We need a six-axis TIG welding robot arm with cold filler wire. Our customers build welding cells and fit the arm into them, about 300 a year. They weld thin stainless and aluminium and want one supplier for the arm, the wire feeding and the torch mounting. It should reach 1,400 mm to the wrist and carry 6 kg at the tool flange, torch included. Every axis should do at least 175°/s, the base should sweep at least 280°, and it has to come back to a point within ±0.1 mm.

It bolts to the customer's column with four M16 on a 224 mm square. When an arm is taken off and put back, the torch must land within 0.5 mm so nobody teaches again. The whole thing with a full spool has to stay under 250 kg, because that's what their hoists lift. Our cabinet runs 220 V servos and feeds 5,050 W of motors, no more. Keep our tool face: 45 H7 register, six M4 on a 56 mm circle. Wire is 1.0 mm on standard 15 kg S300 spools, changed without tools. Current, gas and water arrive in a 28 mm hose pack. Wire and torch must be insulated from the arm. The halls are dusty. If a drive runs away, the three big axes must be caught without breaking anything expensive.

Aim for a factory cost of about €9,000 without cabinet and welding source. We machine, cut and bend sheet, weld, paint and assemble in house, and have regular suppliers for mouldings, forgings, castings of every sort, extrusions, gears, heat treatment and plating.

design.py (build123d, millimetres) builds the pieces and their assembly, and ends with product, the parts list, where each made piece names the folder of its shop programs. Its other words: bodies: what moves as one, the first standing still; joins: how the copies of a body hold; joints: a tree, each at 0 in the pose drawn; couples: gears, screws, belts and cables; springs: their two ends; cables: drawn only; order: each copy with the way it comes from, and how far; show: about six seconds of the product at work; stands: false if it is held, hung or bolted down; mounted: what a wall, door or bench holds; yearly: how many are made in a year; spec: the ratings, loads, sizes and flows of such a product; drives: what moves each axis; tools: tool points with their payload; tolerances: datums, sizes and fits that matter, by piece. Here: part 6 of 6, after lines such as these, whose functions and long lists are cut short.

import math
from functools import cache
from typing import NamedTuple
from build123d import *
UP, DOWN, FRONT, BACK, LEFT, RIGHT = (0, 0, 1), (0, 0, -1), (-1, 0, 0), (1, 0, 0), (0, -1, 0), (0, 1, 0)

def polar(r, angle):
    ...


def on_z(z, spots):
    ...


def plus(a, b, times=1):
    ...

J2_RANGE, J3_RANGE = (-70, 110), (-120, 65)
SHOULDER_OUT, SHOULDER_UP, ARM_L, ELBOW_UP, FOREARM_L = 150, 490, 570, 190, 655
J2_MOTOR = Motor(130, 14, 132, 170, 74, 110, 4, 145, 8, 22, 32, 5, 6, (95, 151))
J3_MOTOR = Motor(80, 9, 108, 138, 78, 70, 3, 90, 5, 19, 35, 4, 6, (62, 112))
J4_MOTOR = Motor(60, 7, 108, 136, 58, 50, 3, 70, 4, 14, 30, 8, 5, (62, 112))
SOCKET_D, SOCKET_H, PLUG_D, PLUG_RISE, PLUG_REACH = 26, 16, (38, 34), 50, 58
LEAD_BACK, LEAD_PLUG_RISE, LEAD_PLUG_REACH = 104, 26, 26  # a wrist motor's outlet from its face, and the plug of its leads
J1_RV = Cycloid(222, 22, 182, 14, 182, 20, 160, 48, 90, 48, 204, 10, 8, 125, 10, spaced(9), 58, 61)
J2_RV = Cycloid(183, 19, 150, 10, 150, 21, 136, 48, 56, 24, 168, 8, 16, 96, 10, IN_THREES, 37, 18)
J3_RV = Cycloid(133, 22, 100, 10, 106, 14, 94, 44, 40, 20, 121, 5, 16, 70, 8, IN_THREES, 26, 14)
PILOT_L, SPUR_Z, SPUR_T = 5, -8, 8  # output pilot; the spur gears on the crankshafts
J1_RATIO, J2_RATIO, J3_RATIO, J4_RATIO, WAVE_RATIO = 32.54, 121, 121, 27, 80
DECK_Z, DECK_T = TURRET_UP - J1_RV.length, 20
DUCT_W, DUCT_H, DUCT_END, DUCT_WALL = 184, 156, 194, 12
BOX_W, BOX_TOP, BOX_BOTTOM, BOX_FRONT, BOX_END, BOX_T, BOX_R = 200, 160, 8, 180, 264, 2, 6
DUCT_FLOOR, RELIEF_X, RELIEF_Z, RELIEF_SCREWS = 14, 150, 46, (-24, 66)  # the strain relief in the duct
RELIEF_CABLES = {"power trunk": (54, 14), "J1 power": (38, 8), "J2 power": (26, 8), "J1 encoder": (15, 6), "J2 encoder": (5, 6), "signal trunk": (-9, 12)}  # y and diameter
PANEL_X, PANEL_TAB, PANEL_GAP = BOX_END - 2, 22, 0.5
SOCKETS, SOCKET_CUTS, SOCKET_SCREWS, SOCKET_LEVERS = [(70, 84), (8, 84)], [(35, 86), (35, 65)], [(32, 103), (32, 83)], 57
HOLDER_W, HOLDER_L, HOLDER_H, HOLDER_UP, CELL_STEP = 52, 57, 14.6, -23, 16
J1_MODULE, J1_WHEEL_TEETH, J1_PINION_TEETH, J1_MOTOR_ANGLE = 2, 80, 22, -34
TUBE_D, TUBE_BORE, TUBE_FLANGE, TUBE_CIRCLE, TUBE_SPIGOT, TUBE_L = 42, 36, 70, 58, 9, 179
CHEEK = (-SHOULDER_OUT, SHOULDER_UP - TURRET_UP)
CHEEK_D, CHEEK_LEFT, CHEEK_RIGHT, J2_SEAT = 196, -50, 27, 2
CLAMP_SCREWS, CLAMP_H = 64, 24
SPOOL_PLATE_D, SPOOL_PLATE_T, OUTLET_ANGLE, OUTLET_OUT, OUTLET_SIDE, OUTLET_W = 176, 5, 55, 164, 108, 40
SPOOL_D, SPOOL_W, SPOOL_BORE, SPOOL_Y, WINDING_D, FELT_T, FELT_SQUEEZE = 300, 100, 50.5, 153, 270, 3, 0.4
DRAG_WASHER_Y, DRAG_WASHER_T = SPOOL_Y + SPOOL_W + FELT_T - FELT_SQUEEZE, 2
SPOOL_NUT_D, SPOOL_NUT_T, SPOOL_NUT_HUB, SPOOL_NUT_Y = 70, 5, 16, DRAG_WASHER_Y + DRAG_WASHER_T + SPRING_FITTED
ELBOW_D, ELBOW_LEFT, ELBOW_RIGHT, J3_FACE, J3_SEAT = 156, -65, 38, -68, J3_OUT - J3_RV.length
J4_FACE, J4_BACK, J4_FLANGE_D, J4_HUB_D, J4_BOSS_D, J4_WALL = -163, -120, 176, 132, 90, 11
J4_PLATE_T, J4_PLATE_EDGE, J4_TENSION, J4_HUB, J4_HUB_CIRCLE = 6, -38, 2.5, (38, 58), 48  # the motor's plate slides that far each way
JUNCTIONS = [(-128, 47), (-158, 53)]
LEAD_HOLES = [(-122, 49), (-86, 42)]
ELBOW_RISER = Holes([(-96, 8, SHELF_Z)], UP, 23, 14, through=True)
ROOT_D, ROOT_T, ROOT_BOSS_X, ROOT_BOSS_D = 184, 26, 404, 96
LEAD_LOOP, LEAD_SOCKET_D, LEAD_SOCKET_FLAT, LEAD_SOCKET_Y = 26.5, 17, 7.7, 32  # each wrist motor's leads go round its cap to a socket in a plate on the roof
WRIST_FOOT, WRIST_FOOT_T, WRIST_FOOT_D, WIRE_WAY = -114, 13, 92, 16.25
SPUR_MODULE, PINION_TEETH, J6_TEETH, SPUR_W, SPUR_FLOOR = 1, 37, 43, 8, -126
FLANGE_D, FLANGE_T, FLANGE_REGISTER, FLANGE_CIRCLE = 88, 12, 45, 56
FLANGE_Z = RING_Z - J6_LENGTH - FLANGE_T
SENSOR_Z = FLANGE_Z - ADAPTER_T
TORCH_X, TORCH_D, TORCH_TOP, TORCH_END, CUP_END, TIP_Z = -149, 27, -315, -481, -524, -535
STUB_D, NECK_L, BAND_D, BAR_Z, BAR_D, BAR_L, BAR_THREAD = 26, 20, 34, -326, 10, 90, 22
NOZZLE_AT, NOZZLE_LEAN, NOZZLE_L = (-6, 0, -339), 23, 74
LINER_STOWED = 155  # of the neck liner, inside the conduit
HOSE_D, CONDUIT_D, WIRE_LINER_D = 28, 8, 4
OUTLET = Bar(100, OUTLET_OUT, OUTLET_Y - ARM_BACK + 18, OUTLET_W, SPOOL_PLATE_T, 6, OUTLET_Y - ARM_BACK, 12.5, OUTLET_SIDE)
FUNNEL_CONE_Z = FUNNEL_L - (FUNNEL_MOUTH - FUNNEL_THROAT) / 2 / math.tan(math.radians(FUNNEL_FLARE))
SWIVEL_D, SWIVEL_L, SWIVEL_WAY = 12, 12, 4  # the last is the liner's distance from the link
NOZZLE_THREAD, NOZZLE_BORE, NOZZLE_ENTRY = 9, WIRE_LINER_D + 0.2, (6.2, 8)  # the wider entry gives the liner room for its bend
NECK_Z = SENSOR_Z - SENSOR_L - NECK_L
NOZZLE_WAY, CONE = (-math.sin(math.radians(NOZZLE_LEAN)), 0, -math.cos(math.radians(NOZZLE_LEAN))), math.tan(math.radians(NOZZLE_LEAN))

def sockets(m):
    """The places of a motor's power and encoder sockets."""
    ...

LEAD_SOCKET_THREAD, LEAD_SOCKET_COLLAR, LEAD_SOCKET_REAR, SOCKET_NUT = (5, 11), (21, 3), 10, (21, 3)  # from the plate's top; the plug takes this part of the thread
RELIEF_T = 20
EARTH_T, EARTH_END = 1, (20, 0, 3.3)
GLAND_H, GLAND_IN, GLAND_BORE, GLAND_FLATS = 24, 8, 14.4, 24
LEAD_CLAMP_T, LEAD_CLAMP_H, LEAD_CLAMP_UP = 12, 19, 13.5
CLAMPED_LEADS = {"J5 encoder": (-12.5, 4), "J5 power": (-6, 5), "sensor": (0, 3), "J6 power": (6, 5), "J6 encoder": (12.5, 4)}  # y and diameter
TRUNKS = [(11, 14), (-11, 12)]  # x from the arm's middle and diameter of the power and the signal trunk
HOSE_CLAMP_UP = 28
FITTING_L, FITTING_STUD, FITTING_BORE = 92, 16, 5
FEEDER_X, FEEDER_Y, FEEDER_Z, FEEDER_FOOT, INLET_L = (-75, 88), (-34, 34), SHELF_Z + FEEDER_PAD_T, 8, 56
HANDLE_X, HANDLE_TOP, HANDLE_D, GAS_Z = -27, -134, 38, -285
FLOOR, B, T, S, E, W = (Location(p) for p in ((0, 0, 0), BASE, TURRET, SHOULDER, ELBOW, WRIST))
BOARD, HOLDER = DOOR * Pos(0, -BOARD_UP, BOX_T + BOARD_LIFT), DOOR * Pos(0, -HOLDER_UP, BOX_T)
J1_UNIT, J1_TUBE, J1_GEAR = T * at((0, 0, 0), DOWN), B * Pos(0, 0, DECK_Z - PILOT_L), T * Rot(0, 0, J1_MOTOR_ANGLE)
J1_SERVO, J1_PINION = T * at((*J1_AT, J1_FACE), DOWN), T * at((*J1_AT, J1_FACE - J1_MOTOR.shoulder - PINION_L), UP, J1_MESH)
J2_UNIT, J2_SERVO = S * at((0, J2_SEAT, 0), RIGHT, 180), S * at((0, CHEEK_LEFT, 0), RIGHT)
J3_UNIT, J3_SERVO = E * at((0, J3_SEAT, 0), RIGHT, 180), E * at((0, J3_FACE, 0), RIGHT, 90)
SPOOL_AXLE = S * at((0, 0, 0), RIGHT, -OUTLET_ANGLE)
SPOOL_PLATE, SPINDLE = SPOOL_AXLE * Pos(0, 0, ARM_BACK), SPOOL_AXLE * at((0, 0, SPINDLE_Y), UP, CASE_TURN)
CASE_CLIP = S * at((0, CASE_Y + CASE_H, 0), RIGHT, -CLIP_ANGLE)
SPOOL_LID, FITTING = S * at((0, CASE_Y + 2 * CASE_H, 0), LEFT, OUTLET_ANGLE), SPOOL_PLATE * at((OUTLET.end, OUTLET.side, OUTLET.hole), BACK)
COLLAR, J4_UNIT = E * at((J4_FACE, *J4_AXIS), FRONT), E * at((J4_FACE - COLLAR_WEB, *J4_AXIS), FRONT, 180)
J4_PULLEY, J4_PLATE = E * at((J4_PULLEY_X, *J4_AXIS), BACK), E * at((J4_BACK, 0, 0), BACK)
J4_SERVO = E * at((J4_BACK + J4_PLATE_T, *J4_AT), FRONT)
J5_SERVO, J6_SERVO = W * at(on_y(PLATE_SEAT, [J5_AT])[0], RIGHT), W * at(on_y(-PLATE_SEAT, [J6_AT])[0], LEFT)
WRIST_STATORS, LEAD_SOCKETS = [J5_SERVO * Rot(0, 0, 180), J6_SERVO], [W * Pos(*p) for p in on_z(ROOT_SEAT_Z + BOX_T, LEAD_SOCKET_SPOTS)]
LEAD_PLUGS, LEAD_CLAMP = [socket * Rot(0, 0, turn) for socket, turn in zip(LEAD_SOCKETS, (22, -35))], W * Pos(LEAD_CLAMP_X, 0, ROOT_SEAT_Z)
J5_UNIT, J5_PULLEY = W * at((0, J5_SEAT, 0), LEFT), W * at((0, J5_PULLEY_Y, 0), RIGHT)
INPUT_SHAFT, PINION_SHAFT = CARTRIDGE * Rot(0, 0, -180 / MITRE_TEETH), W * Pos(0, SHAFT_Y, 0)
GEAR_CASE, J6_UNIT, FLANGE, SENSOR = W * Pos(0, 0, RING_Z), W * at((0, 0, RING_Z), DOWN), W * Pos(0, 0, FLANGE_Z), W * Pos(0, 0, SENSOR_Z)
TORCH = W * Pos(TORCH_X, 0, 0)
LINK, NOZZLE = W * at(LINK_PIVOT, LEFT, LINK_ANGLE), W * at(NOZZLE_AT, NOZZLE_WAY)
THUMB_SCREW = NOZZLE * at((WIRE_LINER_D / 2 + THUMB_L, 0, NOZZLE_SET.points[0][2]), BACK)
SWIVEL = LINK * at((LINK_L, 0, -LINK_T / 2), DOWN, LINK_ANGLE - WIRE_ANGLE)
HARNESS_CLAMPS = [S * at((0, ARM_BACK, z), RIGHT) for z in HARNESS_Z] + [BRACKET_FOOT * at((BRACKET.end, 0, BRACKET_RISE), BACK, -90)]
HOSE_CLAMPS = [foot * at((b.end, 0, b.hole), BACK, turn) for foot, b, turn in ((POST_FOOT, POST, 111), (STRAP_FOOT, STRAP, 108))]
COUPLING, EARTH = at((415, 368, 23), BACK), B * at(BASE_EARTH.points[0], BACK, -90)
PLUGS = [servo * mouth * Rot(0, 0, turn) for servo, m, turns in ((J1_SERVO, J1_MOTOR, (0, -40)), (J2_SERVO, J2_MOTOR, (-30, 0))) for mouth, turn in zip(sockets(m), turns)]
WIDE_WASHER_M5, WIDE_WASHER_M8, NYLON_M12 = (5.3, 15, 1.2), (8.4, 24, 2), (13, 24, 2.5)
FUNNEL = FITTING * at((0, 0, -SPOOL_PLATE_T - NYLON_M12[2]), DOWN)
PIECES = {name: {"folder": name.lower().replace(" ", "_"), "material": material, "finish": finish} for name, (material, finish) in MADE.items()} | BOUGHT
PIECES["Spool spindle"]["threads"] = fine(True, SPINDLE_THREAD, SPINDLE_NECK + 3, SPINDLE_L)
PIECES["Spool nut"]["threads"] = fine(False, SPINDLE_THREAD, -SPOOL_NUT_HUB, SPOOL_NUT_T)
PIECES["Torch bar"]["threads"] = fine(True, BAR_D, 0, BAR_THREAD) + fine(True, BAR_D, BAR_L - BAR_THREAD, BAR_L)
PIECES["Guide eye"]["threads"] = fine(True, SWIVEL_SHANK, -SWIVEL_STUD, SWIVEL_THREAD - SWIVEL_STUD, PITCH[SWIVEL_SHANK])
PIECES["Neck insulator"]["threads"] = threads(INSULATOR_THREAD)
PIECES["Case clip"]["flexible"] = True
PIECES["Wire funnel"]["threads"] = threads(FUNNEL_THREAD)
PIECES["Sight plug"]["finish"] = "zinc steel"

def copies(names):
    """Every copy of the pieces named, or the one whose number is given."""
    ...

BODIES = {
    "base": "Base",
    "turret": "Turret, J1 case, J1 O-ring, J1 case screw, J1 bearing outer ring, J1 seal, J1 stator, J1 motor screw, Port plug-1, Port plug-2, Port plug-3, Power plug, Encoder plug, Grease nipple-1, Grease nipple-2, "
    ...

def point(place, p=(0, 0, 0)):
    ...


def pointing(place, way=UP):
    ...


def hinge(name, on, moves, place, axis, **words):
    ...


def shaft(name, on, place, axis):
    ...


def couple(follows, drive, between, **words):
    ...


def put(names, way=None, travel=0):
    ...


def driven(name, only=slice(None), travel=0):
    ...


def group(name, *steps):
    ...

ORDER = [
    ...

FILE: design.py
    put("J6 belt", LEFT, 15), put("Belt guide", LEFT, 10), *driven("Belt guide screw"), *driven("J6 plate screw"), put("J6 belt cover", LEFT, 15), *driven("J6 cover screw"),
    # harness, spool and hose supports
    put("Wrist motor plug", UP, 10), put("Lead clamp", UP, 10), *driven("Lead clamp screw"),
    put("Harness clamp-1, Clamp sleeve-1, Clamp sleeve-2", RIGHT, 10), put("Harness clamp-2, Clamp sleeve-3, Clamp sleeve-4", RIGHT, 10), *driven("Harness clamp screw", slice(4)),
    group("spool holder", put("Spool plate"), put("Spool spindle", RIGHT, 10), *driven("Spindle screw")),
    put("@spool holder", RIGHT, 10), *driven("Spool plate screw"), put("Spool case half", RIGHT, 155), put("Spool case washer", RIGHT, 10), *driven("Spool case screw"),
    put("Funnel washer", RIGHT, 35), put("Wire funnel", RIGHT, 35), put("Conduit fitting", pointing(FITTING), 20),
    put("Wire spool", RIGHT, 135), put("Felt washer", RIGHT, 35), put("Drag washer", RIGHT, 35), put("Drag spring", RIGHT, 30), put("Spool nut", RIGHT, 25), put("Spool lid", RIGHT, 80), put("Case knob", RIGHT, 25), put("Case clip", pointing(CASE_CLIP, BACK), 10),
    put("Hose post", RIGHT, 10), *driven("Post screw"),
    put("Hose clamp-1", UP, 10), *driven("Post clamp screw"), put("Hose clamp-2", pointing(HOSE_CLAMPS[1]), 10), *driven("Strap clamp screw"),
    # torch
    group("torch bar", put("Torch bar"), put("Lock nut-1", BACK, 20), put("Lock nut-2", FRONT, 20), put("Bar clamp", BACK, 15), put("Torch clamp", FRONT, 15), put("Bar pin", LEFT, 22)),
    group("adapter", put("Sensor adapter"), put("Tool dowel", DOWN, 25)), group("nozzle", put("Wire nozzle"), put("Liner set screw", pointing(THUMB_SCREW), 12)),
    put("@adapter", DOWN, 10), put("Shock sensor, Sensor neck", DOWN, 10), *driven("Sensor screw"), put("Neck insulator", DOWN, 20), *driven("Neck set screw"), put("@torch bar", DOWN, 30), put("@nozzle", NOZZLE_WAY, 12),
    put("Torch head, Torch barrel, Collet body, Gas cup, Electrode", UP, 230), *driven("Pinch screw"), put("Guide clamp", DOWN, 120), *driven("Guide pinch screw"),
    put("Guide link", LEFT, 10), put("Guide eye", RIGHT, 10), put("Link washer, Eye washer", LEFT, 8), *driven("Link screw"), put("Eye nut", LEFT, 8), *driven("Eye set screw"), put("Hose coupling", UP, 10),
]

PRESSED = [("J1 bearing inner ring", "J1 centre gear"), ("J1 seal", "Turret"), ("J1 tube bushing", "J1 cable tube"), ("J2 seal", "Turret"), ("J3 seal", "Elbow housing"), ("J6 seal", "Wrist housing"), ("Strap dowel", "Forearm"), ("Blanking plug", "Forearm"), ("Drain plug", "Forearm"), ("J4 dowel", "Forearm"),
           ("Base dowel", "Pedestal plate"), ("J1 stop pin", "Base"), ("J1 buffer", "J1 stop pin"), ("Carrier dowel-1", "J2 carrier"), ("Carrier dowel-2", "J3 carrier"), ("J5 dowel", "Wrist housing"), ("Tool dowel", "Sensor adapter"),
           ("Bar pin", "Torch bar"), ("J6 input seal", "Bevel cartridge"), ("Far bearing inner ring", "J6 input shaft"),
           ("J5 bearing inner ring", "Bevel cartridge"), ("Input bearing inner ring", "J6 input shaft"), ("Input bearing outer ring", "Bevel cartridge"),
           ("Top bearing inner ring", "J6 pinion shaft"), ("Toe bearing inner ring", "J6 pinion shaft"),
           ("Mitre pin-1", "J6 input shaft"), ("Mitre pin-2", "J6 pinion shaft"), ("Gear case dowel", "J6 gear case"), ("J6 wheel", "J6 wave generator"), ("Standoff", "Battery door"), ("Tab nut, Panel nut", "Connector panel"),
           ("Power plug-1", "J1 stator"), ("Encoder plug-1", "J1 stator"), ("Power plug-2", "J2 stator"), ("Encoder plug-2", "J2 stator")]
BONDED = [("J1 bearing outer ring", "Turret"), ("J5 bearing outer ring", "Forearm"), ("Top bearing outer ring", "Wrist housing"), ("J4 foam strip", "J4 motor plate"), ("J4 felt ring", "J4 belt cover")]
CLAMPED = [("Bar clamp", "Neck insulator"), ("Torch clamp", "Torch barrel"), ("Guide clamp", "Torch barrel"), ("Case clip", "Spool case half"), ("Case clip", "Spool lid")]


def cable(d, finish, *stretches):
    """A stretch is a body, a place and points in it, each with its direction where a plug or a hole sets one."""
    marks = [(body, Vector(point(place, p[:3])), Vector(pointing(place, p[3])) if p[3:] else None) for body, place, points in stretches for p in points]
    chords = [(b[1] - a[1]) / (b[1] - a[1]).length ** 2 for a, b in zip(marks, marks[1:])]
    ways = [way or before + after for (_, _, way), before, after in zip(marks, chords[:1] + chords, chords + chords[-1:])]
    return {"d": d, "finish": finish, "through": [[body, tuple(p), tuple(round(v, 3) for v in way.normalized())] for (body, p, _), way in zip(marks, ways)]}


def from_socket(name, k, dz, x, y, way):
    """From the back of a panel socket, through the strain relief, by way of one point under the deck, and up the J1 tube at (x, y)."""
    relief = [(RELIEF_X + s * RELIEF_T / 2, RELIEF_CABLES[name][0], RELIEF_Z, FRONT) for s in (1, -1)]
    return "base", B, [(PANEL_X - 20, *plus(SOCKETS[k], (0, dz)), FRONT), *relief, way, (x, y, DECK_Z - 12, UP), (x, y, DECK_Z - PILOT_L + TUBE_L, UP)]


def into_plug(k):
    return "turret", PLUGS[k], [(PLUG_REACH, 0, PLUG_RISE, FRONT)]


def trunk(k, base, low, high, loop):
    """Clamped on the turret and on the lower arm, with a loop of slack for J2 (low, high) and one for J3."""
    x, d = TRUNKS[k]
    held = lambda way: [(x, -10 * way[1], CLAMP_H / 2, way), (x, 10 * way[1], CLAMP_H / 2, way)]
    return cable(d, SHEATH, base, ("turret", HARNESS_CLAMPS[2], held(RIGHT)), ("turret", T, low), ("lower arm", S, high), *[("lower arm", place, held(LEFT)) for place in HARNESS_CLAMPS[:2]],
                 ("elbow", E, [*loop, (JUNCTIONS[k][0], ELBOW_RIGHT + BOX_T + GLAND_H, JUNCTIONS[k][1], LEFT), junction(k)]))


def junction(k, dx=0, dz=0):
    """Just inside a gland, where its trunk fans out into the leads."""
    return JUNCTIONS[k][0] + dx, ELBOW_RIGHT + BOX_T - GLAND_IN, JUNCTIONS[k][1] + dz, LEFT


def elbow_lead(d, k, hole, offset, way, servo, m):
    """From a gland, out through a grommet, to the J3 or J4 motor."""
    x, z = plus(LEAD_HOLES[hole], offset)
    return cable(d, SHEATH, ("elbow", E, [junction(k, *offset), (x, ELBOW_LEFT + 14, z, LEFT), (x, ELBOW_LEFT - 2, z, LEFT), *way]), ("elbow", servo * sockets(m)[k], [(0, -9, 5, RIGHT)]))


def riser(k, dx, dy):
    """From a gland up through the shelf."""
    x, y, z = ELBOW_RISER.points[0]
    return [junction(k, dx / 2, -4), ((JUNCTIONS[k][0] + x + dx) / 2 - 3, dy / 2 - 4, JUNCTIONS[k][1] - 10 + dx / 2), (x + dx, y + dy, z - 14, UP), (x + dx, y + dy, z + 8, UP)]


def through_j4(name, k, dx, dy, y, z):
    """Up the riser, forward through the J4 tube at (y, z), and through the lead clamp."""
    back = J4_BACK + J4_PLATE_T + 3
    held = [(s * LEAD_CLAMP_T / 2, CLAMPED_LEADS[name][0], LEAD_CLAMP_UP, FRONT) for s in (1, -1)]
    return ("elbow", E, riser(k, dx, dy) + [(back + 24, (y + dy + 8) / 2, ELBOW_UP + z - 30, UP), (back, y, ELBOW_UP + z, FRONT)]), ("forearm", W, [(ROOT_BOSS_X + 6, y, z, FRONT)]), ("forearm", LEAD_CLAMP, held)


def wrist_lead(name, k, motor, route):
    """From the elbow's junction to a wrist motor's plug."""
    return cable(CLAMPED_LEADS[name][1], SHEATH, *through_j4(name, k, *route), ("forearm", LEAD_PLUGS[motor], [(LEAD_PLUG_REACH, (5 * k - 2.5) * (2 * motor - 1), LEAD_PLUG_RISE - 3, FRONT)]))


def flying_lead(d, k, motor):
    """From a wrist motor's outlet round its cap to its socket; the loop lets the socket be drawn up through the roof before the motor goes home."""
    r, z = LEAD_LOOP, 2.5 - 5 * k - LEAD_BACK
    loop = [(6, r, z, BACK), (r, 0, z, LEFT), (0, -r, z, FRONT), (-r, 0, z, RIGHT)]
    return cable(d, SHEATH, ("forearm", WRIST_STATORS[motor], loop), ("forearm", LEAD_SOCKETS[motor], [(0, (5 * k - 2.5) * (2 * motor - 1), -LEAD_SOCKET_REAR, UP)]))


def off_the_spool():
    """The filler wire, on a tangent from the full winding to the funnel's throat."""
    throat = (OUTLET.end - SPOOL_PLATE_T - NYLON_M12[2] - FUNNEL_CONE_Z, OUTLET.side)
    start = polar(WINDING_D / 2, math.degrees(math.atan2(*throat[::-1]) + math.acos(WINDING_D / 2 / math.hypot(*throat))))
    return cable(1, "copper", ("lower arm", SPOOL_PLATE, on_z(OUTLET.hole, [start, throat])), ("lower arm", FUNNEL, [(0, 0, FUNNEL_CONE_Z - 6, DOWN)]), ("lower arm", FITTING, [(0, 0, 0, UP)]))


SHEATH, CONDUIT = "black rubber", "#ee5a28 plastic"
ARCH = [(321, 0, 48), (266, 0, 93), (198, 0, 122), (123, 0, 126), (60, 0, 104)]
LINER_BEND_Z = NECK_Z - 2  # where the liner leaves the conduit and bends, at a radius over 105, into the nozzle
CONDUIT_END = [(0, -2, FLANGE_Z + FLANGE_T, DOWN), (0, 0, NECK_Z + NECK_L, DOWN), (0, 0, LINER_BEND_Z, DOWN)]
# The hose pack's slack lies in a loop on the floor behind the robot, and pays out as the arm moves: 3.3 m from the post's clamp to the coupling
HOSE_LOOP_ANGLE, HOSE_LOOP = 46, [(520, 95, BACK), (1090, 95, BACK), (1208, -23, LEFT), (1090, -141, FRONT), (780, -141, FRONT)]
CABLES = [
    # power and signal trunks, from the base's sockets to the elbow
    trunk(0, from_socket("power trunk", 0, -22, 7.5, 7.5, (50, 30, 59)), [(146, 61, 150), (161, 98, 74), (127, 160, 56), (91, 192, 118), (81, 156, 218), (79, 121, 305)], [(204, 108, 104), (134, 119, 182), (38, 125, 274)],
          [(10, 151, -77), (-24, 208, -18), (-100, 203, 35), (-128, 125, 47, LEFT)]),
    trunk(1, from_socket("signal trunk", 1, -22, -7.5, 8.5, (38, 1, 44)), [(152, 64, 180), (186, 100, 101), (146, 147, 67), (87, 164, 100), (55, 138, 196), (54, 105, 295)], [(188, 95, 104), (121, 110, 177), (28, 126, 257)],
          [(-16, 149, -85), (-55, 206, -32), (-131, 203, 27), (-158, 120, 53, LEFT)]),
    # protective earth, from the power socket's earth contact to the base
    cable(4, "#9cc020 rubber", ("base", EARTH, [(*EARTH_END, BACK)]), ("base", B, [(DUCT_END + 18, 86, 46), (PANEL_X - 20, SOCKETS[0][0] + 10, 47, BACK)])),
    # J1 and J2 motors: power with brake, and encoder
    cable(8, SHEATH, from_socket("J1 power", 0, 0, 11, -6.5, (55, 16, 60)), ("turret", T, [(24, 3, 172), (70, 6, 184), (135, 8, 180), (178, -50, 176), (182, -140, 174)]), into_plug(0)),
    cable(6, SHEATH, from_socket("J1 encoder", 1, 22, 2.5, -5, (42, 4, 60)), ("turret", T, [(16, 2, 182), (60, 5, 202), (130, 6, 204), (166, -45, 205), (160, -125, 226)]), into_plug(1)),
    cable(8, SHEATH, from_socket("J2 power", 0, 22, -3, -13, (50, -2, 70)), ("turret", T, [(-6, -42, 168), (-30, -92, 184)]), into_plug(2)),
    cable(6, SHEATH, from_socket("J2 encoder", 1, 0, -10, -5, (30, -3, 61)), ("turret", T, [(-4, -32, 185), (2, -110, 208), (-35, -186, 210)]), into_plug(3)),

    # J3 and J4 motors, each plug drawn as one with its socket
    elbow_lead(7, 0, 1, (2.8, 0), [(-80, -88, 22)], J3_SERVO, J3_MOTOR), elbow_lead(5, 1, 1, (-3.6, 0), [(-86, -96, 24), (-66, -140, 16)], J3_SERVO, J3_MOTOR),
    elbow_lead(6, 0, 0, (3, 0), [(-112, -88, 78), (-92, -78, 120)], J4_SERVO, J4_MOTOR), elbow_lead(5, 1, 0, (-3.4, 0), [(-120, -92, 80), (-90, -90, 116), (-44, -80, 116)], J4_SERVO, J4_MOTOR),
    # J5 and J6 motors: the harness to their plugs, and their own leads
    wrist_lead("J5 power", 0, 0, (-3, -6, -4, -7.5)), wrist_lead("J5 encoder", 1, 0, (3, -6, -9, -2)), wrist_lead("J6 power", 0, 1, (-3, 6, 4, -7.5)), wrist_lead("J6 encoder", 1, 1, (3, 6, 9, -2)),
    *[flying_lead(d, k, motor) for motor in (0, 1) for k, d in enumerate((5, 4))],
    # feeder motor, shock sensor and encoder battery
    cable(5, SHEATH, ("elbow", E, riser(0, 6.5, 0) + [(FEEDER_X[0] + 2, 6, 124, BACK)])),
    cable(3, SHEATH, *through_j4("sensor", 1, -7, 0, 0, -3), ("forearm", W, [(340, 1, 16), *[(x, y + 3, z - 7) for x, y, z in ARCH]]),
          ("wrist", W, [(14, 5, 58), (0, 4, 0, DOWN), (0, 4, WRIST_FOOT + 30, DOWN)]), ("flange", W, [(0, 4, FLANGE_Z + FLANGE_T, DOWN), (0, 7, SENSOR_Z + 3, DOWN)])),
    cable(3, "red rubber", ("base", HOLDER, [(0, 2 - HOLDER_L / 2, HOLDER_H, UP)]), ("base", BOARD, [(0, 21, 17, LEFT), (0, 15, 9, DOWN)])),
    cable(3, "red rubber", ("base", BOARD, [(0, -15, 9, UP), (16, -14, 32)]), ("base", B, [(PANEL_X - 38, SOCKETS[1][0] - 14, SOCKETS[1][1] + 36), (PANEL_X - 20, SOCKETS[1][0], SOCKETS[1][1] + 34, BACK)])),
    # filler wire: off the spool, to the feeder, and through J4 and the wrist; the neck liner slides in the conduit's end, and goes through the nozzle to the guide's eye
    off_the_spool(),
    cable(CONDUIT_D, CONDUIT, ("lower arm", FITTING, [(0, 0, FITTING_L, UP)]), ("lower arm", FLOOR, [(168, 203, 734), (267, 200, 823), (394, 190, 928)]),
          ("elbow", FLOOR, [(475, 160, 1031), (474, 110, 1125), (416, 70, 1190), (299, 30, 1237), (144, 5, 1262)]), ("elbow", E, [(FEEDER_X[1] + INLET_L, 0, ELBOW_UP, FRONT)])),
    cable(CONDUIT_D, CONDUIT, ("elbow", E, [(FEEDER_X[0] - 8, 0, ELBOW_UP + 4, FRONT), (J4_BACK, 0, ELBOW_UP + 4, FRONT)]), ("forearm", W, [(ROOT_BOSS_X - 4, 0, 4, FRONT), *[(x, y, z + 2) for x, y, z in ARCH]]),
          ("wrist", W, [(14, -2, 66), (0, -2, 0, DOWN), (0, -2, WRIST_FOOT + 30, DOWN)]), ("flange", W, CONDUIT_END)),
    cable(WIRE_LINER_D, "#c9c4b8 plastic", ("flange", W, [(0, -2, LINER_BEND_Z + LINER_STOWED, DOWN), *CONDUIT_END]), ("flange", NOZZLE, [(0, 0, z, UP) for z in (NOZZLE_ENTRY[1], NOZZLE_L)]),
          ("flange", SWIVEL, [(x, 0, SWIVEL_WAY, FRONT) for x in (SWIVEL_D / 2, -SWIVEL_D / 2 - 2)])),
    # hose pack: the leads for welding current, shielding gas and cooling water in their sleeve, drawn as one
    cable(HOSE_D, SHEATH, ("flange", TORCH, [(HANDLE_X, 0, HANDLE_TOP - 2, UP), (-56, 0, -112), (-90, 0, -136), (-130, 0, -168), (-174, 0, -183), (-212, 0, -168), (-229, 0, -128)]),
          ("forearm", FLOOR, [(-1172, 0, 1188), (-1135, 0, 1235), (-1073, 0, 1292), (-1000, 30, 1355), (-930, 86, 1410)]), ("forearm", HOSE_CLAMPS[1], [(0, 0, HOSE_CLAMP_UP, LEFT)]),
          ("forearm", FLOOR, [(-768, 200, 1443), (-737, 275, 1467), (-692, 354, 1482)]), ("elbow", FLOOR, [(-576, 406, 1453), (-484, 335, 1424), (-458, 269, 1443), (-424, 201, 1511)]), ("elbow", HOSE_CLAMPS[0], [(0, 0, HOSE_CLAMP_UP, LEFT)]),
          ("elbow", FLOOR, [(-176, 266, 1534), (-152, 292, 1459), (-177, 305, 1204)]), ("lower arm", FLOOR, [(-178, 300, 1101), (-154, 285, 1007), (-105, 235, 849), (-48, 190, 740), (30, 170, 668)]),
          ("turret", FLOOR, [(124, 180, 565), (179, 235, 370)]), ("base", FLOOR, [(190, 310, 140)]), ("base", Rot(0, 0, HOSE_LOOP_ANGLE), [(u, v, HOSE_D / 2 + 1, way) for u, v, way in HOSE_LOOP]), ("base", COUPLING, [(0, 0, 95, DOWN)])),
]

product = {
    "name": "Six-axis TIG welding robot, 1400 mm reach",
    "yearly": 300,
    "pieces": PIECES,
    "bodies": {body: copies(names) for body, names in BODIES.items()},
    "joins": [[copy, *copies(other), kind] for kind, pairs in (("press", PRESSED), ("clamp", CLAMPED), ("glue", BONDED), ("snap", [("Cell", "Cell holder")])) for names, other in pairs for copy in copies(names)],
    # The ranges are the controller's. Beyond them J1, J2 and J3 meet stops at both ends: a pin that bends, sleeves that fold and pads that squash, each replaced after a hit at full speed. J4 to J6 have none.
    "joints": [
        hinge("J1", "base", "turret", T, UP, range=[-160, 160]),
        hinge("J2", "turret", "lower arm", S, LEFT, range=list(J2_RANGE)),
        hinge("J3", "lower arm", "elbow", E, LEFT, range=list(J3_RANGE)),
        hinge("J4", "elbow", "forearm", J4_UNIT, FRONT, range=[-150, 150]),
        hinge("J5", "forearm", "wrist", W, LEFT, range=[-195, 20]),  # 105 up and 110 down from the stretched wrist
        hinge("J6", "wrist", "flange", FLANGE, DOWN, range=[-320, 320]),
        shaft("J1 centre gear", "turret", J1_GEAR, UP), shaft("J1 rotor", "turret", J1_SERVO, UP), shaft("J2 rotor", "turret", J2_SERVO, LEFT), shaft("J3 rotor", "elbow", J3_SERVO, LEFT),
        shaft("J4 input", "elbow", J4_PULLEY, FRONT), shaft("J4 rotor", "elbow", J4_SERVO, FRONT), shaft("J5 input", "forearm", J5_UNIT, LEFT), shaft("J5 rotor", "forearm", J5_SERVO, LEFT),
        shaft("J6 wave generator", "wrist", J6_UNIT, DOWN), shaft("J6 pinion", "wrist", PINION_SHAFT, DOWN), shaft("J6 input", "wrist", INPUT_SHAFT, LEFT), shaft("J6 rotor", "forearm", J6_SERVO, LEFT),
        hinge("spool", "lower arm", "spool", SPOOL_AXLE * Pos(0, 0, SPOOL_Y), LEFT, holds_by=copies("Felt washer, Wire spool")),
    ],
    "springs": [{"copy": "Drag spring-1", "from": ["lower arm", point(SPOOL_AXLE, (0, 0, DRAG_WASHER_Y + DRAG_WASHER_T))], "to": ["lower arm", point(SPOOL_AXLE, (0, 0, SPOOL_NUT_Y))]}],
    "couples": [
        couple("J1 centre gear", "J1", "J1 centre gear, J1 carrier", ratio=-J1_RATIO, unit=True),
        couple("J1 rotor", "J1 centre gear", "J1 pinion, J1 wheel", ratio=-J1_WHEEL_TEETH / J1_PINION_TEETH),
        couple("J2 rotor", "J2", "J2 input gear, J2 carrier", ratio=J2_RATIO, unit=True),
        couple("J3 rotor", "J3", "J3 input gear, J3 carrier", ratio=-J3_RATIO, unit=True),
        couple("J4 input", "J4", "J4 input shaft, J4 carrier", ratio=J4_RATIO, unit=True),
        couple("J4 rotor", "J4 input", "J4 motor pulley, J4 pulley", belt="J4 belt-1"),
        couple("J5 input", "J5", "J5 wave generator, J5 flexspline", ratio=-WAVE_RATIO, unit=True),
        couple("J5 rotor", "J5 input", "Small pulley-1, J5 pulley", belt="J5 belt-1"),
        couple("J6 wave generator", "J6", "J6 wave generator, J6 flexspline", ratio=-WAVE_RATIO, unit=True),
        couple("J6 pinion", "J6 wave generator", "J6 pinion shaft, J6 wheel", ratio=-J6_TEETH / PINION_TEETH),
        couple("J6 input", "J6 pinion", "Mitre gear-1, Mitre gear-2", ratio=-1),
        couple("J6 rotor", "J6 input", "Small pulley-2, Small pulley-3", belt="J6 belt-1"),
    ],
    # Rated is the motor's torque times the ratio times 0.75; at J5 and J6 it is the reducer's rating, which is less. Peak is what the reducer allows for starting and stopping; at J2 it is the drive's current limit, which is less.
    # With the arm stretched level and the full load, J2 carries 520 to 550 N m, which it may hold without a time limit.
    "drives": [
        {"joint": "J1", "by": copies("J1 stator, J1 rotor"), "rated": 423, "peak": 1200, "speed": 201.9, "brake": True},
        {"joint": "J2", "by": copies("J2 stator, J2 rotor"), "rated": 578, "peak": 1030, "speed": 198.3, "brake": True},
        {"joint": "J3", "by": copies("J3 stator, J3 rotor"), "rated": 215, "peak": 610, "speed": 198.3, "brake": True},
        {"joint": "J4", "by": copies("J4 stator, J4 rotor"), "rated": 77, "peak": 240, "speed": 296.2, "brake": True},
        {"joint": "J5", "by": copies("Wrist stator-1, Wrist rotor-1"), "rated": 34, "peak": 74, "speed": 197.5, "brake": True},
        {"joint": "J6", "by": copies("Wrist stator-2, Wrist rotor-2"), "rated": 34, "peak": 74, "speed": 247.2, "brake": True, "with": "J5"},
    ],
    "tools": [{"on": "Tool flange-1", "at": point(FLANGE), "payload_kg": 6}],  # sensor and torch are part of this load
    # Rails, from the control cabinet and the welding source, which are left out; all but the hose pack come through the base's two sockets:
    #   motor phases 0 to 220 V from six servo drives: J1 8 A (limited to 22), J2 10 A (18), J3 4.5 A (13), J4 2.8 A (9), J5 and J6 1.6 A (2.5); J1 and J2 take two contacts a phase
    #   24 V 4 A from the brake relays: one pair for each brake in its motor's power lead; the stop buttons open the drives' contactor and these relays
    #   5 V 1 A from the drives' encoder inputs, one shielded lead each; 3.6 V from the battery board keeps their turns counted
    #   24 V 3 A from the welding source's feeder output, and a 24 V safety input for the shock sensor, in the two trunks
    #   welding current to 350 A, argon and water from the welding source, in the hose pack
    #   Each rail is fused at its source. Earth goes to its own screw on the base, and in each motor's lead to that motor and the link that carries it.
    #   The filler wire is insulated from the robot by its plastic spool, the funnel's washer, the conduit and its fitting, the feeder's pad and bushes, and the neck insulator.
    #   The harness is drawn in with its crimp contacts loose; they are pushed into the plugs and sockets afterwards.
    "cables": CABLES,
    "order": ORDER,
    "show": [
        {"move": {"J1": 35, "J2": 20, "J3": -8, "J5": -12}, "seconds": 1.2},
        {"move": {"J1": 25, "J2": 32, "J3": -12, "J4": 25, "J5": -25, "J6": 40}, "seconds": 1},
        {"move": {"J1": 0, "J2": 26, "J3": -2, "J4": 0, "J5": -30, "J6": 0}, "seconds": 1.2, "steady": True},
        {"move": {"J1": -25, "J2": 32, "J3": -12, "J4": -25, "J5": -25, "J6": -40}, "seconds": 1.2, "steady": True},
        {"move": {"J1": -60, "J2": -15, "J3": -20, "J4": -45, "J5": -110, "J6": -90}, "seconds": 1.2},
        {"move": {"J1": 0, "J2": 0, "J3": 0, "J4": 0, "J5": 0, "J6": 0}, "seconds": 1.2},
    ],
    "stands": False,
    "mounted": ["Pedestal plate-1"],  # the top of the pedestal, whose column is left out
    # The arm's 185 kg, with 14 for the plate and an estimated 26 for wire, feeder, sensor and torch
    "spec": {"grams": 225000, "volts": 220, "watts": 5050, "flows": [{"of": "argon", "bar": 0.5, "in": point(TORCH, (HANDLE_X, 0, HANDLE_TOP - 3)), "out": point(TORCH, (3.4, 0, CUP_END + 2)), "bore": 1.5}]},
    "tolerances": {
        "Turret": {"datums": [(CHEEK[0], J2_SEAT, CHEEK[1] + J2_RV.circle / 2), (CHEEK[0], J2_SEAT - 5, CHEEK[1] + J2_RV.spigot / 2)],
                   "features": [{"at": (0, 0, 7), "d": J1_RV.spigot, "size": "H7"}, {"at": (CHEEK[0], J2_SEAT - 5, CHEEK[1]), "d": J2_RV.spigot, "size": "H7"},
                                {"at": (CHEEK[0], CHEEK_LEFT + 2, CHEEK[1]), "d": J2_MOTOR.pilot, "size": "H7", "position": 0.06}]},  # at most 0.03 off the reducer's axis
        "Elbow housing": {"datums": [(0, J3_SEAT, 54), (0, J3_SEAT - 5, J3_RV.spigot / 2)],
                          "features": [{"at": (0, J3_SEAT - 5, 0), "d": J3_RV.spigot, "size": "H7"}, {"at": (0, J3_FACE + 2, 0), "d": J3_MOTOR.pilot, "size": "H7", "position": 0.03}]},
        "Tool flange": {"features": [{"at": (0, 0, 2.5), "d": FLANGE_REGISTER, "size": "H7"}]},
        "together": [["Wrist housing", "J6 gear case"], ["Torch bar", "Bar clamp"], ["Torch bar", "Torch clamp"]],
    },
}
